We sell hand tools to sheet-metal fitters, bodyshops and maintenance crews who set blind rivets away from power and air. They tire of plier-type setters on steel rivets, so we want a lazy-tongs rivet gun that works with one hand.

1. It sets 3.2, 4.0 and 4.8 mm blind rivets in aluminium and steel. Their mandrels measure up to 2.0, 2.45 and 2.95 mm across, and a spent one is at least 27 mm long.
2. The strongest mandrels break at 7 kN. The hand must not need to push with more than 250 N.
3. Once it has gripped, one stroke draws the mandrel at least 8 mm.
4. Closed, it fits a box space of 310 x 200 x 45 mm. Fully open, it is no longer than 900 mm, so that one arm can work it.
5. It weighs no more than 1.7 kg, with everything needed to change rivet size.
6. Rivet size is changed on site. Whatever belongs to the sizes not in use stays on the tool.
7. A spent mandrel drops out at the nose when the tool is opened and pointed down. None may lodge inside.
8. Users can replace the parts that wear on the mandrel, with common spanners.
9. It lives in vans and on building sites, with dust, knocks and some damp. Occasional oiling is acceptable.
10. We expect to sell 10,000 a year. It is a middle-priced tool: cost matters, but it must outlast the cheap ones.

---

**What the hand and the rivet ask for**

The nose pushes on the rivet's flange while something inside pulls the mandrel back with 7 kN. At 250 N in the hand, that is 28:1 before friction. The pull must last for 8 mm after the grip closes. I allow 2 mm for closing it, so the rod needs at least 10 mm of stroke.

**Turning a push into a pull**

The hand pushes forward, but the rod must move back. Pinning the lattice's first crossing to the rod would drive it the wrong way. So the lattice spreads two bell cranks, pivoted on lugs at the back of the body. Each has a 65 mm long leg and a 12 mm short leg that draws the rod.

The short leg is held from both sides. At 9 mm the 11.2 mm stroke would shrink to 8.4, leaving 6.4 mm of draw. At 15 mm the hand's push would rise by a quarter.

**How many cells, and how long the links**

The box limits the links. They measure 165 mm between end holes, and the closed tool is 2 x (82.3 + 7.6) = 180 mm wide over the arm tips. Links of 190 mm would make it about 205.

There are three full cells, and short links to the handle. After 5 mm of rod travel (2 to close, 3 of draw) the links stand at 41 degrees. Per radian that they turn, the handle moves 7 x 62 + 44 = 478 mm and the rod 12.9 mm. That is 37:1, or 190 N for 7 kN; with friction I estimate 215 N.

Two cells would give (5 x 62 + 44) / 12.9 = 27:1, and 255 N before friction. Four cells would make the open tool 135 + 63 + 9 x 73.5 + 73 = 932 mm long, over the limit. Three cells give 785 mm.

**Keeping the lattice straight**

A long lattice under a push wants to bow sideways. I use four layers of 12.7 x 3.2 mm strip, the outer two leaning one way and the inner two the other, so each rivet is loaded evenly about its middle. I estimate that the lattice bows at about 520 N where the jaws bite. Two layers would halve that, to less than the push. The load goes with the cube of the thickness: strip of 2.8 mm would bow at about 350 N, only 1.2 times the push. Strip of 3.5 mm would bring the tool within 50 g of the 1.7 kg.

The links are C45, pierced and blanked, hardened and tempered, and zinc plated. Shoulder rivets of soft 23MnB4 leave 14.3 - 4 x 3.2 - 2 x 0.5 = 0.5 mm of end play, so spinning their tails can't lock the joint. Closing ends when neighbouring links lie edge to edge.

**Arms and crosshead**

Each arm is two C45 plates, 2.8 mm thick, held 24 mm apart by three double-shouldered rivets. The short legs swing in an arc, so their distance from the axis varies between 9 and 11 mm. Small connecting links would follow that, but add more pivots under 3.5 kN each. Instead, hardened bushes on the short legs run in the groove of a spool-shaped crosshead. Their side loads cancel, and the spool keeps both arms in step.

The crosshead is 16MnCr5, case hardened but for its stud. Its 8.2 mm neck is its thinnest section: 7000 / 52.8 = 133 MPa. The rod is 42CrMo4, 12.9 mm across. Round its M10 x 1 tapped end it has 52 mm² left, so 134 MPa.

**Gripping and letting go**

Three toothed jaws sit in a case with a cone of 12 degrees to the axis. More pull wedges them tighter. A spring and pusher keep them forward. All but the spring are 16MnCr5, case hardened. The jaws are metal injection moulded, since their teeth and sloping ends would be slow to cut on 30,000 a year.

When the lattice is pulled open, the nosepiece's coned tail meets the jaws and wedges them apart. Each rivet size has its own tail length, so that the jaws open to 2.6, 3.0 or 3.4 mm. With the longest tail for every size, a 2.0 mm mandrel would use 4.0 mm of stroke before the jaws met it, and leave 7.2 mm of draw. With its own tail it uses 1.6.

The pusher is bored blind. With the tool open, its floor lies 26.2 to 26.9 mm behind the tail, depending on the nosepiece, so a 27 mm mandrel only just reaches into the nosepiece and can drop out.

**The body that takes the push back**

The pull returns as compression through nosepiece, steel cap and barrel. The barrel is 27 mm across, with an M22 x 1.5 thread: 7000 / 192 = 36 MPa at the thread. The cap seats on a shoulder, so its thread doesn't carry this load. The weakest section is the tip of the 4.8 mm rivets' nosepiece, 5 mm across with a 3.2 mm bore: 7000 / 11.6 = 603 MPa. C45 yields at about 490 in its usual hardened and tempered state, so the tip must be made wider before release.

Behind the barrel the body becomes a hollow fork with two lugs. At closure each arm pushes its lug forward with 3.5 kN and outward with 3500 x 10 / 21.7 = 1.6 kN. The fork's roof and floor tie the lugs together, and their roots have 5 mm radii and a cross rib.

I cast the body in aluminium A380. At this volume a die is worth having, because milling the hollows from solid would take long on every piece. Slides core the barrel and fork, and the lugs are cored from below, all with draft. The bore, thread and pivots are machined, and paint is kept off the fits.

**The handle and the changeover**

The D-handle is also die-cast A380, with a soft TPE grip moulded over its legs and back bar. Nosepieces are C45, formed cold, with rolled M8 x 0.75 threads. The two not in use screw into the upper arm plates. A blanked spanner fits their 11 mm hexagon.

Washers and shim rings are bought to standard sizes.

**Order of assembly**

1. The rod enters the body from the front. Drawn back, it shows two flats between the lugs, which hold it while the crosshead is tightened to 25 N m with locking compound.
2. The linkage is built upside down in a jig: upper arm plates and standing rivets, then spacers, links and shims by layers.
3. The body goes onto its pivots, then the bushes and lower plates, and the rivets are spun.
4. The handle, with its grip already moulded on, is riveted to the short links.
5. Spring, pusher and jaws go in with the jaw case, then the cap and nosepieces.

**Check against the brief**

1. Rivets: met but for the strongest 4.8 mm ones, which need the wider nosepiece tip. The bores are 2.4, 2.9 and 3.2 mm, and the jaws open wider than each mandrel. Mandrels thicker than the brief's are excluded.
2. Push of 250 N at 7 kN: missed at the start of the draw. The thickest mandrel is gripped at 1.3 mm of rod travel, where 7 kN takes 273 N before friction. At 2 mm it takes 253 N, or about 290 N with friction. From 3 mm of draw on it is met, at about 215 N and falling. Before release the arms need a wider angle between their legs, so that the short legs draw the rod more slowly where the jaws bite. That angle has to be worked out against the 8 mm of draw, and the lugs reshaped to clear the bushes, which then swing further out, and strengthened, like the arm-tip rivets, for the higher load it brings at closure.
3. Draw: met, at least 11.2 - 2 = 9.2 mm. Long rivets may take a second stroke.
4. Size: met. Closed 275 x 180 x 38 mm, within 310 x 200 x 45; open 785 mm, under 900.
5. Mass: about 1.6 kg with the spanner, by estimate; to be weighed.
6. Changeover: met. The spanner itself is loose in the box.
7. Spent mandrels: to be tested. By the sizes they drop out, but a 27 mm one may reach only 0.1 mm into the nosepiece for 3.2 mm rivets, and dirt or burrs may hold it. The pusher needs a shallower bore first.
8. Wearing parts: met by the sizes. The cap and jaw case take a common 15 mm spanner, which is not supplied. The cap's flats are only 2 mm high, so whether the spanner slips is to be tested. The case is tightened to 10 N m, so it loosens before the crosshead.
9. Site use: to be tested. Nothing is sealed, and the blackened pieces rely on oil.
10. Volume suits the processes. Price: not costed. Life: to be tested.

Two places have thin margins and need load tests. The lug roots reach an estimated 146 MPa, and A380 yields at about 160. The right arm-tip rivet reaches about 400 MPa in bending if a 7 kN mandrel breaks at full closure, and its wire yields at about 450. The lattice needs a load test too: by estimate it bows at about 1.8 times the push at 2 mm of rod travel, and if it folds, the pushing hand is thrown at the sheet metal. The model doesn't yet have the wider arm angle, the reshaped and strengthened lugs, the stronger arm-tip rivets, the wider nosepiece tip or the shallower pusher bore.

design.py (build123d, millimetres) builds the pieces and their assembly, and ends with product, the parts list, where each made piece names the folder of its shop programs. Its other words: bodies: what moves as one, the first standing still; joins: how the copies of a body hold; joints: a tree, each at 0 in the pose drawn; after: joints that move first; holds_by: the pair that keeps a setting, or hand, or load; stops: copies that meet at the end of a range; loops: pins that close a linkage; followers: pushed along until they touch; springs: their two ends; order: each copy with the way it comes from, and how far; show: about six seconds of the product at work; along: threaded on before the wire is fixed; beside: lies by the product; in_place: wound, tied or threaded where it sits; yearly: how many are made in a year; spec: the ratings, loads, sizes and flows of such a product.

FILE: design.py
"""Lazy-tongs blind rivet setter, lying closed, with its spanner. The nose points to -y; the arms pivot on y = 0."""
from functools import cache
from math import acos, asin, cos, degrees, radians, sin, sqrt, tan

from build123d import *


# Lattice
LINK_HALF, LINK_W, LINK_T = 82.5, 12.7, 3.2
SHIM_D, SHIM_T = 12, 0.5  # DIN 988 6 x 12 x 0.5, between inner and outer links
LAYER_PLAY = 0.1
CELLS = 3
SHUT = degrees(asin(LINK_W / LINK_HALF)) / 2  # the links' slant when they lie edge to edge
OPEN = 63  # their slant when pulled out

# Rivets, spacers and bushes
HEAD_D, HEAD_H, HEAD_R = 7.5, 1.8, 1
HOLE_D, RIVET_D = 6, 5.85
TENON_HOLE, TENON_D = 5, 4.9  # the arm rivets' ends
STEM_D, TAIL_D, TAIL_H = 4.2, 6.3, 1.4  # the other rivets' tails
WASHER_D, WASHER_HOLE, WASHER_T = 9, 4.3, 0.8  # ISO 7089 M4, under those tails
SPACER_D, SHORT_SPACER, MIDDLE_SPACER, LONG_SPACER, SLEEVE_R = 10, 4.6, 6.2, 8.6, 0.4  # the spacers leave the links end play at the arm tips
BUSH_D, BUSH_L = 9, 23.8

# Arms
PIVOT_X, ARM_LEG, ARM_CRANK, ARM_BEND = 21, 65, 12, 127
ARM_R, ARM_T, ARM_GAP = 7.6, 2.8, 24
STORE_AT = (23.5, 3)

# Body
BARREL_D, BARREL_Y = 27, -104.5
APEX_Y, FLANK, FORK_W, FORK_Y = -73, 28.5, 60, -18.5
APEX_H, FORK_H = 13.6, 15.2
LUG_GAP, LUG_H, LUG_Y, STEP_SLANT = 30, 11.8, 7.5, 27
BLEND, STEP_R = 1.5, 0.8
ROOT_R = 5  # where the lugs leave the fork, below its step
WALL, RIB, DRAFT, CORE_DRAFT = 3.5, 2.5, 1.5, 2
GUIDE_D, GUIDE_Y, GUIDE_L = 13, -50, 6
CORE_D, POCKET_W, POCKET_H, POCKET_R = 19.9, 28, 20, 7
LUG_WALL, LUG_POCKET_Y, LUG_RIB_Y, FRONT_POCKET_R, REAR_POCKET_R = 5, -31.5, -19, 1.2, 2.5

# Nose cap and nosepieces
CAP_L, CAP_TIP_D, CAP_FLATS, CAP_FLAT_L = 23.5, 11.5, 15, 3.8
CAP_THREAD, CAP_PITCH, CAP_SPIGOT, CAP_WALL, CAP_BORE = 22, 1.5, 16, 7, 17.2  # M22 x 1.5
CAP_TAP_L, CAP_DRILL_L, CAP_SINK_D, CAP_SINK = 20, 23.5, 8.2, 0.5
HEX, HEX_H, NOSE_H, NOSE_D, NOSE_TIP_D = 11, 3.2, 7, 8.2, 5
NOSE_THREAD, NOSE_PITCH, NOSE_THREAD_L, NOSE_NECK_D = 8, 0.75, 6.3, 7  # M8 x 0.75, relieved under the head so that it seats
NOSE_BLANK_D = 7.5  # before the thread is rolled
NOSE_TAIL_D, NOSE_POINT_D, FUNNEL_D, SPREAD = 6, 4.1, 3.7, 45  # the coned tail that spreads the jaws
# Bore and length for each blind rivet (mandrels to ISO 15977: 2.0, 2.45 and 2.95); they open the jaws to 2.6, 3.0 and 3.4
NOSEPIECES = {"3.2": (2.4, 15), "4.0": (2.9, 16.2), "4.8": (3.2, 17.4)}

# Jaws and what holds them
CASE_D, CASE_L, CASE_MOUTH, CASE_NOSE_D, CONE = 17, 31.5, 7, 10, 12
CASE_THREAD, CASE_THREAD_L, CASE_TAP_L, CASE_FLATS, CASE_FLAT_L, FINE = 13, 15.5, 18, 15, 11, 1  # M13 x 1
JAWS, JAW_PROUD, JAW_L, JAW_D, JAW_SLOPE, JAW_LAND = 3, 2.7, 12.5, 9.6, 30, 0.2
JAW_GAP, TOOTH_R, TOOTH_PITCH, TOOTH_H, FIRST_TOOTH, TEETH = 1.5, 1.5, 0.9, 0.35, 2.4, 9
PUSHER_D, PUSHER_L, PUSHER_BORE, PUSHER_DEEP = 7.9, 20, 3.6, 17
SPRING_D, SPRING_WIRE, SPRING_L, SPRING_FREE = 7.5, 1, 22, 28

# Pull rod and crosshead
ROD_D = GUIDE_D - 0.1
COLLAR_D, COLLAR_L, ROD_BORE, ROD_TAP_L, ROD_DRILL_L = 15.5, 6, 8, 16.5, 19.5
ROD_FLATS, ROD_FLAT_L, ROD_FLAT_Y = 11, 8, -32.5  # they hold the rod while the crosshead is tightened
SPOOL_D, SPOOL_FLATS, SPOOL_EDGE, FRONT_FLANGE, REAR_FLANGE, GROOVE = 27.4, ARM_GAP - 0.8, 1, 5, 6.5, BUSH_D + 0.2
NECK_D, NECK_R, STUD_D, STUD_L, RELIEF_R = 8.2, 1, 10, 13.5, 0.8  # stud M10 x 1

# Handle, measured from its rivet
HANDLE_SWING = -4.4  # it swivels on its rivet, and lies along the inner short links
FRAME_H, FRAME_TIP, FRAME_CORNER, WINDOW_Y, BOSS_D, BOSS_H = 11.5, -5.5, 8, 12.5, 13.6, 14.3
LEG_X, LEG_W, LEG_SPLAY, LEG_KNEE, CROOK_Y = 46, 8.5, 9.5, 48, 46
GRIP_Y, GRIP_BACK, BAR_Y, BAR_W, BAR_R = 24.5, 69.5, 63, 20, 169
FLUTE_L, FLUTE_W = 83, 8
FLUTE_DEEP, FLUTE_SLOPE, FORK_SLOT, SLOT_FLOOR = 6.5, 10, 14.8, 6.9
LIP, LIP_L, SKIN, WEB = 1, 1.5, 2, 5.5
GRIP_H = FRAME_H + LIP

# Spanner
RING_D, EYE_D, EYE_FLATS = 17.8, 13, HEX + 0.2
SPANNER_L, SPANNER_T, SHANK_W, SHANK_END = 87, 2, 11, 8.5
SPANNER_AT, SPANNER_TURN = (40.3, -41), 12


def arm_angle(slant):
    """The angle of an arm's long leg when the links stand at that slant."""
    return degrees(acos((LINK_HALF * cos(radians(slant)) - PIVOT_X) / ARM_LEG))


def polar(radius, angle):
    return radius * cos(radians(angle)), radius * sin(radians(angle))


MID = ARM_GAP / 2 + ARM_T + HEAD_H
ARM_SHUT, ARM_SWING = arm_angle(SHUT), arm_angle(OPEN) - arm_angle(SHUT)
SPAN, RISE = polar(LINK_HALF, SHUT)
TIP_Y = polar(ARM_LEG, ARM_SHUT)[1]
HANDLE_Y = TIP_Y + (2 * CELLS + 1) * RISE
DRIVE_X, DRIVE_Y = PIVOT_X + polar(ARM_CRANK, ARM_SHUT + ARM_BEND)[0], polar(ARM_CRANK, ARM_SHUT + ARM_BEND)[1]
STROKE = DRIVE_Y - polar(ARM_CRANK, ARM_SHUT + ARM_SWING + ARM_BEND)[1]
LATTICE_GRIP, HANDLE_GRIP = 4 * LINK_T + 2 * SHIM_T + 5 * LAYER_PLAY, 2 * (BOSS_H + LAYER_PLAY)
NOSE_Y = BARREL_Y - CAP_L
CASE_Y = NOSE_Y + CAP_WALL + STROKE
ROD_Y = CASE_Y + CASE_L - CASE_THREAD_L
SPOOL_Y, SPOOL_L = DRIVE_Y - GROOVE / 2 - FRONT_FLANGE, FRONT_FLANGE + GROOVE + REAR_FLANGE
ROD_L = SPOOL_Y - ROD_Y
JAW_Y = CASE_Y - JAW_PROUD
JAW_FRONT = CASE_MOUTH / 2 - JAW_PROUD * tan(radians(CONE))
JAW_MOUTH = (JAW_FRONT - JAW_LAND - NOSE_POINT_D / 2) * tan(radians(SPREAD))  # how deep a nosepiece's tail enters the shut jaws
JAW_LIFT = (NOSEPIECES["3.2"][1] - NOSE_H - CAP_WALL + JAW_PROUD - JAW_MOUTH) / (1 + tan(radians(CONE)) * tan(radians(SPREAD)))  # how far it pushes them back
PUSHER_NOSE = (PUSHER_D - PUSHER_BORE) / 2 * tan(radians(JAW_SLOPE))
PUSHER_Y = JAW_Y + JAW_L - (JAW_D - PUSHER_BORE) / 2 * tan(radians(JAW_SLOPE))
SPRING_Y = PUSHER_Y + PUSHER_L
ROD_BORE_L = SPRING_Y + SPRING_L - ROD_Y


def turned(profile):
    """A solid of revolution about z, from (radius, z) corners."""
    with BuildPart() as part:
        with BuildSketch(Plane.XZ):
            Polygon(*profile, align=None)
        revolve(axis=Axis.Z)
    return part.part


def threaded_end(d, pitch, shoulder, tip, ramp=0):
    """The corners of an outside thread, from its relief at the shoulder to its chamfered tip."""
    way, root = (1 if tip > shoulder else -1), d / 2 - 0.7 * pitch
    return [(root, shoulder), (root, shoulder + way * 1.6 * pitch), (d / 2, shoulder + way * (1.6 * pitch + ramp)), (d / 2, tip - way * 0.7 * pitch), (root, tip)]


def both_sides(right):
    """These corners, and their mirror images on the way back."""
    return [*right, *((-x, y) for x, y in right[::-1])]


def corners(sketch, *points):
    """The sketch's corners that lie nearest to these points and to their mirror images."""
    return [sketch.vertices().sort_by_distance((side * x, y, 0))[0] for x, y in points for side in (-1, 1)]


def link(holes):
    with BuildPart() as part:
        with BuildSketch():
            SlotCenterPoint(((holes[0] + holes[-1]) / 2, 0), (holes[-1], 0), LINK_W)
            with Locations([(x, 0) for x in holes]):
                Circle(HOLE_D / 2, mode=Mode.SUBTRACT)
        extrude(amount=LINK_T)
    return part.part


def make_long_link():
    return link([-LINK_HALF, 0, LINK_HALF])


def make_short_link():
    return link([0, LINK_HALF])


ARM_HOLES = [(0, 0), (ARM_LEG, 0), polar(ARM_CRANK, ARM_BEND)]


def make_arm_plate():
    with BuildPart() as plate:
        with BuildSketch():
            Polygon(*ARM_HOLES, align=None)
            offset(amount=ARM_R)
            with Locations(ARM_HOLES):
                Circle(TENON_HOLE / 2, mode=Mode.SUBTRACT)
            with Locations(STORE_AT):
                Circle(NOSE_THREAD / 2, mode=Mode.SUBTRACT)  # M8 x 0.75, for a spare nosepiece
        extrude(amount=ARM_T)
    return plate.part


def rivet_head(z, d, height):
    with BuildPart() as head:
        with BuildSketch(Plane.XY.offset(z)):
            Circle(d / 2)
        extrude(amount=height)
        fillet(head.edges().sort_by(Axis.Z)[-1 if height > 0 else 0], HEAD_R)
    return head.part


def shoulder_rivet(grip):
    """As set: its tail clamps a washer on the shoulder, so the shank's length gives the joint its end float."""
    with BuildPart() as rivet:
        Cylinder(RIVET_D / 2, grip)
        add(rivet_head(grip / 2, HEAD_D, HEAD_H))
        with BuildSketch(Plane.XY.offset(-grip / 2)):
            Circle(STEM_D / 2)
        extrude(amount=-WASHER_T)
        add(rivet_head(-grip / 2 - WASHER_T, TAIL_D, -TAIL_H))
    return rivet.part


def make_lattice_rivet():
    return shoulder_rivet(LATTICE_GRIP)


def make_handle_rivet():
    return shoulder_rivet(HANDLE_GRIP)


def make_long_rivet():
    """As set: both ends are spun over, and clamp the arm plates on its two shoulders."""
    with BuildPart() as rivet:
        Cylinder(RIVET_D / 2, ARM_GAP)
        Cylinder(TENON_D / 2, ARM_GAP + 2 * ARM_T)
        add(rivet_head(ARM_GAP / 2 + ARM_T, HEAD_D, HEAD_H))
        mirror(about=Plane.XY)
    return rivet.part


def sleeve(d, length):
    with BuildPart() as part:
        Cylinder(d / 2, length)
        fillet(part.edges().filter_by(GeomType.CIRCLE), SLEEVE_R)
        Hole(HOLE_D / 2)
    return part.part


def make_short_spacer():
    return sleeve(SPACER_D, SHORT_SPACER)


def make_middle_spacer():
    return sleeve(SPACER_D, MIDDLE_SPACER)


def make_long_spacer():
    return sleeve(SPACER_D, LONG_SPACER)


def make_drive_bush():
    return sleeve(BUSH_D, BUSH_L)


def flat_ring(d, hole, thickness):
    with BuildPart() as ring:
        with BuildSketch():
            Circle(d / 2)
            Circle(hole / 2, mode=Mode.SUBTRACT)
        extrude(amount=thickness)
    return ring.part


def make_washer():
    return flat_ring(WASHER_D, WASHER_HOLE, WASHER_T)


def make_shim():
    return flat_ring(SHIM_D, HOLE_D, SHIM_T)


SHOULDER_Y = APEX_Y + FORK_W / 2 / tan(radians(FLANK))


def inside_flank(y):
    return (y - APEX_Y) * tan(radians(FLANK)) - WALL / cos(radians(FLANK))


def fork_pocket():
    """It opens to +y. Its roof and floor tie the two lugs together, and its round corners lead their pull in."""
    mouth = FORK_Y + ROOT_R
    with BuildPart() as room:
        with BuildSketch(Plane.XZ.offset(-mouth)):
            RectangleRounded(POCKET_W, POCKET_H, POCKET_R)
        extrude(amount=mouth - GUIDE_Y - GUIDE_L, taper=CORE_DRAFT)
        fillet(room.faces().sort_by(Axis.Y)[0].edges(), BLEND)
    return room.part


def fork_hollow(to):
    """The gap between the lugs and the pocket in the fork, open backward as far as y = to."""
    lean, gap = tan(radians(DRAFT)), LUG_GAP / 2
    with BuildPart() as room:
        with BuildSketch() as plan:
            right = [(gap, FORK_Y), (gap + lean * (LUG_Y - FORK_Y), LUG_Y), (PIVOT_X + 1, LUG_Y), (PIVOT_X + 2, to)]
            Polygon(*both_sides(right), align=None)
            fillet(corners(plan, right[1]), 6)  # clears the drive bushes
            fillet(corners(plan, right[0]), ROOT_R)
        extrude(amount=FORK_H + 1, both=True)
        add(fork_pocket())
    return room.part


def lug_pocket(outline, radius):
    """A pocket in each lug, cored from below, with this outline at its roof."""
    with BuildPart() as room:
        with BuildSketch(Plane.XY.offset(LUG_H - WALL)) as roof:
            Polygon(*outline, align=None)
            fillet(roof.vertices(), radius)
        extrude(amount=-LUG_H - FORK_H)
        draft(room.faces().filter_by(Plane.XY, reverse=True), Plane.XY.offset(LUG_H - WALL), CORE_DRAFT)
        fillet(room.edges().group_by(Axis.Z)[-1], 0.8)
        mirror(about=Plane.YZ)
    return room.part


def lug_pockets():
    """Each lug stays solid round its pivot, and a rib crosses its root in line with the fork's edge."""
    lean = 2 * LUG_H * tan(radians(CORE_DRAFT))
    inner, outer, boss = LUG_GAP / 2 + RIB + lean, FORK_W / 2 - LUG_WALL - lean, -HOLE_D / 2 - WALL - lean
    side, front, back = POCKET_W / 2 + RIB, LUG_RIB_Y - WALL / 2 - lean, LUG_RIB_Y + WALL / 2 + lean
    ahead = [(side, LUG_POCKET_Y), (inside_flank(LUG_POCKET_Y), LUG_POCKET_Y), (inside_flank(front), front), (side, front)]
    behind = [(inner, back), (outer, back), (outer, boss), (inner, boss)]
    return lug_pocket(ahead, FRONT_POCKET_R) + lug_pocket(behind, REAR_POCKET_R)


def barrel_core(to):
    """The cored bore and the lead for the rod's guide, from the fork's hollow forward to y = to."""
    lean, lead = tan(radians(DRAFT)), GUIDE_D / 2 - 0.4
    deep = CORE_D / 2 - lean * (GUIDE_Y - BARREL_Y)
    return Rot(-90, 0, 0) * turned([(0, to), (CORE_D / 2 + lean * (BARREL_Y - to), to), (deep, GUIDE_Y - 1), (deep - 1, GUIDE_Y), (lead, GUIDE_Y), (lead - 0.4, GUIDE_Y + GUIDE_L), (0, GUIDE_Y + GUIDE_L)])


@cache
def body_outside():
    half, gap = FORK_W / 2, LUG_GAP / 2
    with BuildPart() as body:
        with BuildSketch() as plan:
            Polygon((0, APEX_Y), (half, SHOULDER_Y), (half, LUG_Y), (-half, LUG_Y), (-half, SHOULDER_Y), align=None)
            fillet(corners(plan, (half, SHOULDER_Y)), 16)
            fillet(corners(plan, (half, LUG_Y)), 8)
            fillet(plan.vertices().sort_by(Axis.Y)[0], 3)
        extrude(amount=FORK_H + 1, taper=DRAFT)
        split(bisect_by=Plane((0, APEX_Y, APEX_H), z_dir=(0, APEX_H - FORK_H, FORK_Y - APEX_Y)), keep=Keep.BOTTOM)
        fillet(body.faces().sort_by(Axis.Z)[-1].edges(), 1.5)
        # The step down to the lugs, on which the arm plates lie
        with BuildSketch(Plane.XY.offset(FORK_H + 1)) as step:
            right = [(gap - 1, FORK_Y + 0.2), (gap + half, FORK_Y + half * tan(radians(STEP_SLANT))), (gap + half, half)]
            Polygon(*both_sides(right), align=None)
            fillet(step.vertices().group_by(Axis.Y)[0], 2 * ROOT_R)
        extrude(amount=LUG_H - FORK_H - 1, taper=CORE_DRAFT, mode=Mode.SUBTRACT)
        fillet([e for e in body.edges(Select.NEW) if e.center().Z > APEX_H + 0.3], STEP_R)
        fillet([e for e in body.edges().filter_by_position(Axis.Z, LUG_H - 0.1, LUG_H + 0.1) if e.center().Y < -ARM_R and abs(e.center().X) < half - 2], BLEND)
        with BuildSketch(Plane.XZ.offset(-BARREL_Y)):
            Circle(BARREL_D / 2)
            split(bisect_by=Plane.XZ, keep=Keep.BOTTOM)
        extrude(amount=BARREL_Y - GUIDE_Y - GUIDE_L)
        fillet([e for e in body.edges(Select.NEW) if e.center().Z > 1], BLEND)
        mirror(about=Plane.XY)
    return body.part


def make_body():
    with BuildPart() as body:
        add(body_outside())
        add([fork_hollow(FORK_W / 2), lug_pockets(), barrel_core(BARREL_Y)], mode=Mode.SUBTRACT)
        with Locations(Plane.XZ.offset(-BARREL_Y)):
            Hole(CAP_THREAD / 2, CAP_TAP_L)  # M22 x 1.5
            Hole((CAP_THREAD - CAP_PITCH) / 2, CAP_DRILL_L)
            Hole(GUIDE_D / 2)
        with Locations((-PIVOT_X, 0), (PIVOT_X, 0)):
            Hole(HOLE_D / 2)  # reamed; the arm rivets run in it, greased
    return body.part


CAP_OUTSIDE = [(CAP_TIP_D / 2, 0), (BARREL_D / 2, (BARREL_D - CAP_TIP_D) / 2), (BARREL_D / 2, CAP_L - 0.4), (BARREL_D / 2 - 0.4, CAP_L), *threaded_end(CAP_THREAD, CAP_PITCH, CAP_L, CAP_L + CAP_SPIGOT)]
CAP_INSIDE = [(CAP_BORE / 2, CAP_L + CAP_SPIGOT), (CAP_BORE / 2, CAP_WALL + (CAP_BORE - CASE_NOSE_D - 1) / 2), (CASE_NOSE_D / 2 + 0.5, CAP_WALL), (NOSE_THREAD / 2, CAP_WALL)]


def make_nose_cap():
    with BuildPart() as cap:
        add(turned([(NOSE_THREAD / 2, CAP_SINK), (CAP_SINK_D / 2, CAP_SINK), (CAP_SINK_D / 2, 0), *CAP_OUTSIDE, *CAP_INSIDE]))
        with PolarLocations(CAP_FLATS / 2, 2):
            Box(BARREL_D, BARREL_D, CAP_FLAT_L, align=(Align.MIN, Align.CENTER, Align.MIN), mode=Mode.SUBTRACT)
    return cap.part


def nose_outline(size, thread_d, neck_d):
    """A nosepiece before its hexagon and bore."""
    end, point, tail, rim = NOSE_H - NOSEPIECES[size][1], NOSE_POINT_D / 2, NOSE_TAIL_D / 2, HEX / 2 + 1
    cone = [(0, end), (point, end), (tail, end + (tail - point) * tan(radians(SPREAD))), (tail, -NOSE_THREAD_L - 0.5)]
    shank = [(NOSE_BLANK_D / 2, -NOSE_THREAD_L), (thread_d / 2, -NOSE_THREAD_L), (thread_d / 2, -NOSE_PITCH), (neck_d / 2, -NOSE_PITCH), (neck_d / 2, 0)]
    head = [(rim, 0), (rim, HEX_H - 0.6), (HEX / 2 - 0.1, HEX_H), (NOSE_D / 2, HEX_H), (NOSE_TIP_D / 2, NOSE_H), (0, NOSE_H)]
    return [*cone, *shank, *head]


def nosepiece(size):
    """It bears on z = 0. Its tail points to -z and spreads the jaws; a funnel there leads the spent mandrel out."""
    bore, length = NOSEPIECES[size]
    with BuildPart() as part:
        add(turned(nose_outline(size, NOSE_THREAD, NOSE_NECK_D)))
        with BuildSketch():
            RegularPolygon(HEX / 2, 6, major_radius=False)
        extrude(amount=length, both=True, mode=Mode.INTERSECT)
        with Locations(Plane((0, 0, NOSE_H - length), z_dir=(0, 0, -1))):
            CounterSinkHole(bore / 2, FUNNEL_D / 2, counter_sink_angle=90)
    return part.part


def make_nosepiece_32():
    return nosepiece("3.2")


def make_nosepiece_40():
    return nosepiece("4.0")


def make_nosepiece_48():
    return nosepiece("4.8")


CASE_BORE = CASE_THREAD - FINE
CASE_OUTSIDE = [(CASE_NOSE_D / 2, 0), (CASE_D / 2, (CASE_D - CASE_NOSE_D) / 2), (CASE_D / 2, CASE_L)]
CASE_CONE = [(CASE_BORE / 2, (CASE_BORE - CASE_MOUTH) / 2 / tan(radians(CONE))), (CASE_MOUTH / 2, 0)]


def make_jaw_case():
    start = CASE_L - CASE_TAP_L
    with BuildPart() as case:
        add(turned([*CASE_OUTSIDE, (CASE_THREAD / 2, CASE_L), (CASE_THREAD / 2, start), (CASE_BORE / 2, start), *CASE_CONE]))
        with PolarLocations(CASE_FLATS / 2, 2):
            Box(CASE_D, CASE_D, CASE_FLAT_L, align=(Align.MIN, Align.CENTER, Align.MIN), mode=Mode.SUBTRACT)
    return case.part


JAW_TURNS = [360 / JAWS * k for k in range(JAWS)]
JAW_FLANKS = [Plane(origin=(0, 0, 0), z_dir=(*polar(1, side * (90 - 180 / JAWS)), 0)) for side in (-1, 1)]
JAW_BACK = [(JAW_FRONT, 0), (JAW_D / 2, (JAW_D / 2 - JAW_FRONT) / tan(radians(CONE))), (JAW_D / 2, JAW_L)]


def jaw_cone(stock=0):
    """The cone of which each jaw is one sector, with that much stock for grinding."""
    return turned([(0, 0), *((r + stock, z) for r, z in JAW_BACK), (0, JAW_L)])

def make_jaw(stock=0):
    """It lies about +x, between its two flanks. Its teeth face backward. Both ends slope: nosepiece and pusher wedge it outward."""
    root = TOOTH_R + TOOTH_H
    crests = [FIRST_TOOTH + k * TOOTH_PITCH for k in range(TEETH)]
    teeth = [corner for z in crests for corner in ((TOOTH_R, z), (TOOTH_R, z + 0.1), (root, z + 0.3))]
    with BuildPart() as jaw:
        add(jaw_cone(stock))
        for flank in JAW_FLANKS:
            split(bisect_by=flank)
        split(bisect_by=Plane((JAW_D / 2, 0, JAW_L), z_dir=(sin(radians(JAW_SLOPE)), 0, -cos(radians(JAW_SLOPE)))))
        split(bisect_by=Plane((JAW_FRONT - JAW_LAND, 0, 0), z_dir=(sin(radians(SPREAD)), 0, cos(radians(SPREAD)))))
        with Locations((JAW_GAP / 2 - TOOTH_R, 0)):
            add(turned([(0, 0), (root, 0), (root, FIRST_TOOTH - 0.6), *teeth, (root, JAW_L), (0, JAW_L)]), mode=Mode.SUBTRACT)
    return jaw.part


PUSHER_OUTSIDE = [(PUSHER_BORE / 2, 0), (PUSHER_D / 2, PUSHER_NOSE), (PUSHER_D / 2, PUSHER_L)]

def make_jaw_pusher():
    """Its floor stops a spent mandrel while that is still in the nosepiece, from where it drops out."""
    return turned([*PUSHER_OUTSIDE, (0, PUSHER_L), (0, PUSHER_DEEP + PUSHER_BORE / 2 * tan(radians(20))), (PUSHER_BORE / 2, PUSHER_DEEP)])


def make_jaw_spring():
    return flat_ring(SPRING_D, SPRING_D - 2 * SPRING_WIRE, SPRING_L)


COLLAR_END = CASE_THREAD_L + COLLAR_L
ROD_FRONT = [*threaded_end(CASE_THREAD, FINE, CASE_THREAD_L, 0)[::-1], (COLLAR_D / 2, CASE_THREAD_L)]
ROD_BACK = [(COLLAR_D / 2, COLLAR_END), (ROD_D / 2, COLLAR_END + 3), (ROD_D / 2, ROD_L - 0.3), (ROD_D / 2 - 0.3, ROD_L)]


def make_pull_rod():
    core = (STUD_D - FINE) / 2
    tapped = [(STUD_D / 2, ROD_L), (STUD_D / 2, ROD_L - ROD_TAP_L), (core, ROD_L - ROD_TAP_L), (core, ROD_L - ROD_DRILL_L), (0, ROD_L - ROD_DRILL_L - core * tan(radians(20)))]
    with BuildPart() as rod:
        add(turned([(0, ROD_BORE_L), (ROD_BORE / 2, ROD_BORE_L), (ROD_BORE / 2, 0), *ROD_FRONT, *ROD_BACK, *tapped]))
        with Locations((0, 0, ROD_FLAT_Y - ROD_Y)), PolarLocations(ROD_FLATS / 2, 2):
            Box(ROD_D, ROD_D, ROD_FLAT_L, align=(Align.MIN, Align.CENTER, Align.MIN), mode=Mode.SUBTRACT)
    return rod.part


STUD = threaded_end(STUD_D, FINE, 0, -STUD_L, ramp=1.2)


def make_crosshead():
    """A spool whose groove takes the drive bushes; its stud screws into the rod, and its flats key it between the arm plates."""
    rim, neck = SPOOL_D / 2, NECK_D / 2
    with BuildPart() as spool:
        add(turned([(0, -STUD_L), *STUD[::-1], (rim - SPOOL_EDGE, 0), (rim, SPOOL_EDGE), (rim, FRONT_FLANGE), (neck, FRONT_FLANGE), (neck, FRONT_FLANGE + GROOVE), (rim, FRONT_FLANGE + GROOVE), (rim, SPOOL_L - SPOOL_EDGE), (rim - SPOOL_EDGE, SPOOL_L), (0, SPOOL_L)]))
        fillet([e for e in spool.edges().filter_by(GeomType.CIRCLE) if abs(e.radius - neck) < 0.01], NECK_R)
        fillet([e for e in spool.edges().filter_by(GeomType.CIRCLE) if e.radius < STUD_D / 2 - 0.1 and abs(e.center().Z) < 0.01], RELIEF_R)
        Box(SPOOL_D + 2, SPOOL_FLATS, 3 * SPOOL_L, mode=Mode.INTERSECT)
    return spool.part


def leg_x(y):
    return LEG_X + (y - GRIP_Y) * tan(radians(LEG_SPLAY))


def d_ring(inset, height, edge):
    """The upper half of the handle's legs and back bar, that much inside the grip's outline."""
    side, back, bow = LEG_W / 2 - inset, GRIP_BACK - inset, BAR_R + BAR_W / 2 - inset
    knee, ear = leg_x(LEG_KNEE) + side, sqrt(bow**2 - (back - BAR_Y + BAR_R) ** 2)
    crook = (leg_x(CROOK_Y + inset) - side, CROOK_Y + inset)
    with BuildPart() as ring:
        with BuildSketch() as plan:
            with BuildLine():
                Polyline((ear, back), (knee, back), (knee, LEG_KNEE), (leg_x(GRIP_Y) + side, GRIP_Y), (leg_x(GRIP_Y) - side, GRIP_Y), crook)
                mirror(about=Plane.YZ)
                ThreePointArc((ear, back), (0, BAR_Y + BAR_W / 2 - inset), (-ear, back))
                ThreePointArc(crook, (0, BAR_Y - BAR_W / 2 + inset), (-crook[0], crook[1]))
            make_face()
            fillet(corners(plan, (ear, back), (knee, LEG_KNEE)), 30)
            fillet(corners(plan, (knee, back)), 5 - inset)
            fillet(corners(plan, crook), 1.5 + inset)
        extrude(amount=height, dir=(0, 0, 1))
        draft(ring.faces().filter_by(Plane.XY, reverse=True), Plane.XY, DRAFT)
        fillet([e for e in ring.edges().group_by(Axis.Z)[-1] if e.center().Y > GRIP_Y + 1], edge)
    return ring.part


def flute(length, width, floor, radius):
    """A channel along the back bar, that wide at the grip's top, down to z = floor."""
    span = degrees(length / BAR_R)
    with BuildPart() as channel:
        with BuildSketch(Plane.XY.offset(floor)):
            with BuildLine() as path:
                CenterArc((0, BAR_Y - BAR_R), BAR_R, 90 - span / 2, span)
            SlotArc(path.wire(), width)
        extrude(amount=GRIP_H + 1 - floor, dir=(0, 0, 1))
        draft(channel.faces().filter_by(Plane.XY, reverse=True), Plane.XY.offset(GRIP_H), -FLUTE_SLOPE)
        fillet(channel.edges().group_by(Axis.Z)[0], radius)
    return channel.part


@cache
def handle_frame():
    """The handle before its fork's slot and rivet hole."""
    side, end = LEG_W / 2 - LIP, GRIP_Y + LIP_L
    with BuildPart() as frame:
        with BuildSketch() as plan:
            right = [(leg_x(FRAME_CORNER) + side, FRAME_CORNER), (leg_x(end) + side, end), (leg_x(end) - side, end), (leg_x(WINDOW_Y) - side, WINDOW_Y)]
            Polygon((0, FRAME_TIP), *both_sides(right), align=None)
            fillet(corners(plan, right[0], right[3]), 2.5)
            fillet(plan.vertices().sort_by(Axis.Y)[0], 6)
        extrude(amount=FRAME_H, taper=DRAFT)
        fillet([e for e in frame.edges().group_by(Axis.Z)[-1] if e.center().Y < end - 1], 1.5)
        with BuildSketch():
            Circle(BOSS_D / 2)
        extrude(amount=BOSS_H, taper=5)
        fillet([e for e in frame.edges(Select.NEW) if e.center().Z > 1], BLEND)
        fillet(frame.edges().sort_by(Axis.Z)[-1], 1)
        # Under the grip: thinner legs and a back bar of H section
        add(d_ring(SKIN, GRIP_H - SKIN, 1))
        add(flute(FLUTE_L + 2 * SKIN, FLUTE_W + 2 * SKIN - 0.5, WEB / 2, 1.5), mode=Mode.SUBTRACT)
        mirror(about=Plane.XY)
    return frame.part


def fork_slot(to):
    """The slot between the handle's cheeks, from its floor forward to y = to."""
    with BuildPart() as slot:
        with BuildSketch(Plane.YZ) as section:
            mouth = FORK_SLOT / 2 + (SLOT_FLOOR - to) * tan(radians(CORE_DRAFT))
            Polygon((SLOT_FLOOR, -FORK_SLOT / 2), (SLOT_FLOOR, FORK_SLOT / 2), (to, mouth), (to, -mouth), align=None)
            fillet(section.vertices().group_by(Axis.X)[-1], 0.5)
        extrude(amount=LEG_X + LEG_W, both=True)
    return slot.part


def make_handle():
    with BuildPart() as handle:
        add(handle_frame())
        add(fork_slot(-BOSS_D), mode=Mode.SUBTRACT)
        Hole(HOLE_D / 2)
    return handle.part


@cache
def grip_outside():
    with BuildPart() as grip:
        add(d_ring(0, GRIP_H, 2.5))
        add(flute(FLUTE_L, FLUTE_W, GRIP_H - FLUTE_DEEP, 2.5), mode=Mode.SUBTRACT)
        fillet(grip.faces().sort_by(Axis.Z)[-1].inner_wires()[0].edges(), 2)
        mirror(about=Plane.XY)
    return grip.part


def make_grip():
    with BuildPart() as grip:
        add(grip_outside())
        add(handle_frame(), mode=Mode.SUBTRACT)
    return grip.part


def make_spanner():
    with BuildPart() as spanner:
        with BuildSketch() as outline:
            Circle(RING_D / 2)
            Polygon((0, -SHANK_W / 2), (SPANNER_L, -SHANK_END / 2), (SPANNER_L, SHANK_END / 2), (0, SHANK_W / 2), align=None)
            fillet([v for v in outline.vertices() if 0 < v.X < RING_D / 2], 5)
            with Locations((SPANNER_L, 0)):
                Circle(SHANK_END / 2)
        extrude(amount=SPANNER_T)
        with BuildSketch():
            Circle(EYE_D / 2)
            Rectangle(RING_D, EYE_FLATS, mode=Mode.INTERSECT)  # for the nosepieces' 11 mm hexagon
        extrude(amount=SPANNER_T, mode=Mode.SUBTRACT)
    return spanner.part


def at(x, y, z=0, turn=0):
    """A place in the plan, z above the tool's middle plane."""
    return Location((x, y, MID + z), (0, 0, turn))


def on_axis(y):
    """A turned piece on the barrel's axis, its z pointing to the handle."""
    return Location((0, y, MID), (-90, 0, 0))


def arm(side, z):
    """An arm plate whose underside is at z; those on the left lie the other way up."""
    return at(PIVOT_X, 0, z, ARM_SHUT) if side > 0 else at(-PIVOT_X, 0, z + ARM_T, -ARM_SHUT) * Rot(0, 180, 0)


CROSSINGS = [TIP_Y + (2 * k + 1) * RISE for k in range(CELLS)]
INNER = (-LINK_T - LAYER_PLAY / 2, LAYER_PLAY / 2)
OUTER = (-LATTICE_GRIP / 2, LATTICE_GRIP / 2 - LINK_T)
SHIMS = (-LINK_T - SHIM_T - 1.5 * LAYER_PLAY, LINK_T + 1.5 * LAYER_PLAY)
PLATES = (-ARM_GAP / 2 - ARM_T, ARM_GAP / 2)
LATTICE_RIVETS = [place for y in CROSSINGS for place in ((0, y), (-SPAN, y + RISE), (SPAN, y + RISE))]
ARM_RIVETS = [(side * x, y) for side in (-1, 1) for x, y in ((PIVOT_X, 0), (DRIVE_X, DRIVE_Y), (SPAN, TIP_Y))]

if __name__ == "__main__":
    long_link, short_link, plate = make_long_link(), make_short_link(), make_arm_plate()
    lattice_rivet, long_rivet, jaw = make_lattice_rivet(), make_long_rivet(), make_jaw()
    short_spacer, long_spacer, bush, washer, shim = make_short_spacer(), make_long_spacer(), make_drive_bush(), make_washer(), make_shim()
    assembly = Compound(children=[
        at(0, 0) * make_body(),  # Body-1
        on_axis(NOSE_Y) * make_nose_cap(),  # Nose cap-1
        on_axis(NOSE_Y) * Rot(180, 0, 0) * make_nosepiece_32(),  # Nosepiece 32-1
        arm(1, PLATES[1]) * Location((*STORE_AT, ARM_T), (0, 0, -15)) * make_nosepiece_40(),  # Nosepiece 40-1
        arm(-1, PLATES[1]) * Location((*STORE_AT, 0), (180, 0, -15)) * make_nosepiece_48(),  # Nosepiece 48-1
        on_axis(CASE_Y) * make_jaw_case(),  # Jaw case-1
        *[on_axis(JAW_Y) * Rot(0, 0, turn) * jaw for turn in JAW_TURNS],  # Jaw
        on_axis(PUSHER_Y) * make_jaw_pusher(),  # Jaw pusher-1
        on_axis(SPRING_Y) * make_jaw_spring(),  # Jaw spring-1
        on_axis(ROD_Y) * make_pull_rod(),  # Pull rod-1
        on_axis(SPOOL_Y) * make_crosshead(),  # Crosshead-1
        *[at(side * DRIVE_X, DRIVE_Y) * bush for side in (-1, 1)],  # Drive bush
        *[arm(side, z) * plate for side in (-1, 1) for z in PLATES],  # Arm plate
        *[at(0, y, z, turn) * long_link for y in CROSSINGS for turn, layers in ((SHUT, OUTER), (-SHUT, INNER)) for z in layers],  # Long link
        *[at(0, HANDLE_Y, z, turn) * short_link for turn, layers in ((180 + SHUT, OUTER), (-SHUT, INNER)) for z in layers],  # Short link
        *[at(x, y) * lattice_rivet for x, y in LATTICE_RIVETS],  # Lattice rivet
        at(0, HANDLE_Y) * make_handle_rivet(),  # Handle rivet-1
        *[at(x, y, -grip / 2 - WASHER_T) * washer for grip, places in ((LATTICE_GRIP, LATTICE_RIVETS), (HANDLE_GRIP, [(0, HANDLE_Y)])) for x, y in places],  # Washer
        *[at(x, y, z) * shim for z in SHIMS for x, y in (*LATTICE_RIVETS, (-SPAN, TIP_Y))],  # Shim
        *[at(x, y) * long_rivet for x, y in ARM_RIVETS],  # Long rivet
        *[at(-SPAN, TIP_Y, k * (ARM_GAP - SHORT_SPACER) / 2) * short_spacer for k in (-1, 1)],  # Short spacer
        at(-SPAN, TIP_Y) * make_middle_spacer(),  # Middle spacer-1
        *[at(SPAN, TIP_Y, k * (ARM_GAP - LONG_SPACER) / 2) * long_spacer for k in (-1, 1)],  # Long spacer
        at(0, HANDLE_Y, 0, HANDLE_SWING) * make_handle(),  # Handle-1
        at(0, HANDLE_Y, 0, HANDLE_SWING) * make_grip(),  # Grip-1
        Location(SPANNER_AT, (0, 0, SPANNER_TURN)) * make_spanner(),  # Spanner-1
    ])


def copies(name, *numbers):
    return [f"{name}-{n}" for n in numbers]


def shims(*pivots):
    """The lower and the upper shim of each of these pivots."""
    return copies("Shim", *pivots, *(n + 3 * CELLS + 1 for n in pivots))


def riveted(*pivots):
    """The rivet, washer and shims of each of these lattice pivots."""
    return [*copies("Lattice rivet", *pivots), *copies("Washer", *pivots), *shims(*pivots)]


def pin(x, y):
    return {"at": [x, y, MID], "axis": [0, 0, 1]}


def in_cone(turn):
    """The line of the jaw case's cone along which that jaw slides."""
    (x, z), (out_x, out_z) = polar(CASE_MOUTH / 2, -turn), polar(sin(radians(CONE)), -turn)
    return {"at": [x, CASE_Y, MID + z], "axis": [out_x, cos(radians(CONE)), out_z]}


def put(names, way, travel=40):
    return {"put": names, "from": way, "travel": travel}


def layer(n):
    """The steps that lay one layer of links over the rivets."""
    return [put([name], DOWN) for name in (*copies("Long link", *range(n, 4 * CELLS + 1, 4)), f"Short link-{n}")]


UP, DOWN, FRONT, BACK = [0, 0, 1], [0, 0, -1], [0, -1, 0], [0, 1, 0]
PAINT, ZINC, BLACK = "#1f3947 paint", "zinc steel", "blackened steel"
PIECES = {
    "Body": ("aluminium A380", PAINT),
    "Handle": ("aluminium A380", PAINT),
    "Grip": ("TPE", "#262426 plastic"),
    "Nose cap": ("free-cutting steel 11SMnPb30", BLACK),
    "Nosepiece 32": ("steel C45", ZINC),
    "Nosepiece 40": ("steel C45", ZINC),
    "Nosepiece 48": ("steel C45", ZINC),
    "Jaw case": ("case-hardening steel 16MnCr5", BLACK),
    "Jaw": ("case-hardening steel 16MnCr5", BLACK),
    "Jaw pusher": ("case-hardening steel 16MnCr5", BLACK),
    "Jaw spring": ("spring steel", BLACK),
    "Pull rod": ("alloy steel 42CrMo4", ZINC),
    "Crosshead": ("case-hardening steel 16MnCr5", ZINC),
    "Drive bush": ("case-hardening steel 16MnCr5", BLACK),
    "Arm plate": ("steel C45", BLACK),
    "Long link": ("steel C45", ZINC),
    "Short link": ("steel C45", ZINC),
    "Lattice rivet": ("bolt steel 23MnB4", ZINC),
    "Long rivet": ("bolt steel 23MnB4", ZINC),
    "Handle rivet": ("bolt steel 23MnB4", ZINC),
    "Short spacer": ("cold-heading steel C10C", ZINC),
    "Middle spacer": ("cold-heading steel C10C", ZINC),
    "Long spacer": ("cold-heading steel C10C", ZINC),
    "Spanner": ("steel C45", ZINC),
}


def thread(male, d, pitch, start, end):
    return {"male": male, "d": d, "pitch": pitch, "from": start, "to": end}


def along_z(male, d, pitch, start, end):
    return thread(male, d, pitch, [0, 0, start], [0, 0, end])


MORE = {
    "Body": {"threads": [thread(False, CAP_THREAD, CAP_PITCH, [0, BARREL_Y, 0], [0, BARREL_Y + CAP_TAP_L, 0])]},
    "Nose cap": {"threads": [along_z(True, CAP_THREAD, CAP_PITCH, CAP_L, CAP_L + CAP_SPIGOT), along_z(False, NOSE_THREAD, NOSE_PITCH, CAP_SINK, CAP_WALL)]},
    **{f"Nosepiece {size}": {"threads": [along_z(True, NOSE_THREAD, NOSE_PITCH, -NOSE_PITCH, -NOSE_THREAD_L)]} for size in (32, 40, 48)},
    "Arm plate": {"threads": [thread(False, NOSE_THREAD, NOSE_PITCH, [*STORE_AT, 0], [*STORE_AT, ARM_T])]},
    "Jaw case": {"threads": [along_z(False, CASE_THREAD, FINE, CASE_L, CASE_L - CASE_TAP_L)]},
    "Pull rod": {"threads": [along_z(True, CASE_THREAD, FINE, 0, CASE_THREAD_L), along_z(False, STUD_D, FINE, ROD_L, ROD_L - ROD_TAP_L)]},
    "Crosshead": {"threads": [along_z(True, STUD_D, FINE, 0, -STUD_L)]},
    **{name: {"set": True} for name in ("Lattice rivet", "Long rivet", "Handle rivet")},
}
PULL = 2 * (OPEN - SHUT)  # how far each crossing opens
SWIVEL_PLAY = degrees((SLOT_FLOOR - LINK_W / 2) / LEG_X)
JAW_SLIDE, PUSHER_LIFT = JAW_LIFT / cos(radians(CONE)), JAW_LIFT * (1 - tan(radians(CONE)) * tan(radians(JAW_SLOPE)))
JAW_COPIES, PIVOTS = copies("Jaw", *range(1, JAWS + 1)), range(1, 3 * CELLS + 1)
OUTERS, INNERS = ([f"{layer} {k}" for k in range(1, CELLS + 2)] for layer in ("outer", "inner"))

product = {
    "name": "Lazy-tongs blind rivet setter",
    "yearly": 10000,
    "pieces": {
        **{name: {"folder": name.lower().replace(" ", "_"), "material": material, "finish": finish, **MORE.get(name, {})} for name, (material, finish) in PIECES.items()},
        "Washer": {"bought": "ISO7089 M4"},
        "Shim": {"bought": "shim ring DIN 988 6 x 12 x 0.5", "material": "spring steel", "finish": BLACK},
    },
    # Shoulder rivets, shims, spacers and drive bushes are free to turn; each is listed with one of the bodies that it lies in
    "bodies": {
        "frame": ["Body-1", "Nose cap-1", "Nosepiece 32-1"],
        "rod": ["Pull rod-1", "Crosshead-1", "Jaw case-1", "Jaw spring-1"],
        **{jaw.lower(): [jaw] for jaw in JAW_COPIES},
        "pusher": ["Jaw pusher-1"],
        "left arm": [*copies("Arm plate", 1, 2), *copies("Long rivet", 1, 2, 3), *copies("Short spacer", 1, 2), "Middle spacer-1", *shims(10), "Drive bush-1", "Nosepiece 48-1"],
        "right arm": [*copies("Arm plate", 3, 4), *copies("Long rivet", 4, 5, 6), *copies("Long spacer", 1, 2), "Drive bush-2", "Nosepiece 40-1"],
        "outer 1": [*copies("Long link", 1, 2), *riveted(1, 3)],
        "outer 2": [*copies("Long link", 5, 6), *riveted(2, 4, 6)],
        "outer 3": [*copies("Long link", 9, 10), *riveted(5, 7, 9)],
        "outer 4": [*copies("Short link", 1, 2), *riveted(8)],
        "inner 1": copies("Long link", 3, 4),
        "inner 2": copies("Long link", 7, 8),
        "inner 3": copies("Long link", 11, 12),
        "inner 4": [*copies("Short link", 3, 4), "Handle rivet-1", "Washer-10"],
        "handle": ["Handle-1", "Grip-1"],
    },
    "joins": [
        ["Grip-1", "Handle-1", "overmould"],
        ["Crosshead-1", "Pull rod-1", "glue"],  # tightened to 25 N m, with thread-locking compound; the jaw case takes 10 N m
        *[[f"Long rivet-{n}", plate, "stake"] for rivets, plates in (((1, 2, 3), (1, 2)), ((4, 5, 6), (3, 4))) for n in rivets for plate in copies("Arm plate", *plates)],
        *[[f"Lattice rivet-{n}", f"Washer-{n}", "stake"] for n in PIVOTS],
        ["Handle rivet-1", "Washer-10", "stake"],
    ],

    "joints": [
        {"name": "left arm", "type": "hinge", "on": "frame", "moves": "left arm", **pin(-PIVOT_X, 0)},
        {"name": "right arm", "type": "hinge", "on": "frame", "moves": "right arm", **pin(PIVOT_X, 0)},
        {"name": "left tip", "type": "hinge", "on": "left arm", "moves": "outer 1", **pin(-SPAN, TIP_Y)},
        {"name": "pull", "type": "hinge", "on": "outer 1", "moves": "inner 1", "at": [0, CROSSINGS[0], MID], "axis": DOWN, "range": [0, PULL], "holds_by": "hand"},
        *[{"name": f"left {k + 1}", "type": "hinge", "on": INNERS[k], "moves": OUTERS[k + 1], **pin(-SPAN, y + RISE)} for k, y in enumerate(CROSSINGS)],
        *[{"name": f"right {k + 1}", "type": "hinge", "on": OUTERS[k], "moves": INNERS[k + 1], **pin(SPAN, y + RISE)} for k, y in enumerate(CROSSINGS)],
        # Its range with the lattice open; it shrinks to about 10 degrees as the lattice closes
        {"name": "swivel", "type": "hinge", "on": "inner 4", "moves": "handle", **pin(0, HANDLE_Y), "range": [-SHUT - HANDLE_SWING - SWIVEL_PLAY, 2 * OPEN - SHUT - HANDLE_SWING + SWIVEL_PLAY], "after": {"pull": PULL}, "holds_by": "hand"},
        {"name": "rod", "type": "slide", "on": "frame", "moves": "rod", "at": [0, GUIDE_Y, MID], "axis": FRONT, "range": [0, STROKE]},
        *[{"name": jaw.lower(), "type": "slide", "on": "rod", "moves": jaw.lower(), **in_cone(turn), "range": [0, JAW_SLIDE]} for jaw, turn in zip(JAW_COPIES, JAW_TURNS)],
        {"name": "pusher", "type": "slide", "on": "rod", "moves": "pusher", "at": [0, ROD_Y, MID], "axis": BACK, "range": [0, PUSHER_LIFT]},
    ],
    "loops": [
        {"between": ["inner 1", "right arm"], **pin(SPAN, TIP_Y)},
        *[{"between": [OUTERS[k], INNERS[k]], **pin(0, y)} for k, y in enumerate([*CROSSINGS, HANDLE_Y]) if k],
        *[{"between": ["rod", name], "type": "slot", "along": [1, 0, 0], **pin(side * DRIVE_X, DRIVE_Y)} for name, side in (("left arm", -1), ("right arm", 1))],
    ],
    "stops": [
        {"joint": "pull", "at": 0, "between": ["Long link-2", "Long link-6"]},
        {"joint": "pull", "at": PULL, "between": ["Nose cap-1", "Jaw case-1"]},
        {"joint": "rod", "at": STROKE, "between": ["Jaw case-1", "Nose cap-1"]},
    ],
    "followers": [
        *[{"joint": jaw.lower(), "between": [jaw, "Nosepiece 32-1"], "toward": -1} for jaw in JAW_COPIES],
        {"joint": "pusher", "between": ["Jaw pusher-1", "Jaw-1"], "toward": -1},
    ],
    "springs": [{"copy": "Jaw spring-1", "from": ["pusher", [0, SPRING_Y, MID]], "to": ["rod", [0, SPRING_Y + SPRING_L, MID]]}],

    "order": [
        # Drawn back, the rod shows its flats between the lugs
        {"group": "barrel", "steps": [{"put": ["Body-1"]}, put(["Pull rod-1"], FRONT, 110), put(["Crosshead-1"], BACK)]},
        {"group": "handle", "steps": [{"put": ["Handle-1"]}, {"put": ["Grip-1"], "in_place": "poured"}]},  # the grip is injection moulded over the handle
        # The linkage is built upside down in a jig, on its standing rivets
        {"put": [*copies("Arm plate", 2, 4), *copies("Lattice rivet", *PIVOTS)]},
        put(copies("Long rivet", *range(1, 7)), DOWN),
        put(["Short spacer-2", "Long spacer-2"], DOWN),
        *layer(2),
        put(copies("Shim", *range(11, 21)), DOWN),
        put(["Middle spacer-1"], DOWN),
        *layer(4),
        *layer(3),
        put(copies("Shim", *range(1, 11)), DOWN),
        *layer(1),
        put([*copies("Washer", *PIVOTS), "Short spacer-1", "Long spacer-1"], DOWN),
        put(["@barrel"], DOWN),
        put(copies("Drive bush", 1, 2), DOWN),
        put(copies("Arm plate", 1, 3), DOWN),
        put(["@handle"], BACK),
        put(["Handle rivet-1"], UP),
        put(["Washer-10"], DOWN),
        put(["Jaw spring-1"], FRONT, 60),
        put(["Jaw pusher-1"], FRONT),
        {"group": "chuck", "steps": [{"put": ["Jaw case-1"]}, *(put([jaw], BACK) for jaw in JAW_COPIES)]},
        put(["@chuck"], FRONT),
        put(["Nose cap-1"], FRONT),
        put(["Nosepiece 32-1"], FRONT),
        put(["Nosepiece 40-1", "Nosepiece 48-1"], UP),
        put(["Spanner-1"], UP),
    ],
    "show": [
        {"move": {"pull": PULL, "swivel": OPEN - SHUT - HANDLE_SWING}, "seconds": 2.5},
        {"move": {"pull": 0, "swivel": 0}, "seconds": 3.5},
    ],
    "beside": ["Spanner-1"],
    "spec": {
        # The first 2 mm of the rod's travel close the jaws; the other 9 draw the mandrel
        "work": [{"drive": "pull", "by": "arm", "out": "rod", "travel": 11, "newtons": 7000}],
        "loads": [{"joint": "rod", "newtons": 7000}, {"on": "Grip-1", "newtons": 250, "way": FRONT}],
        "grams": 1585,
    },
}
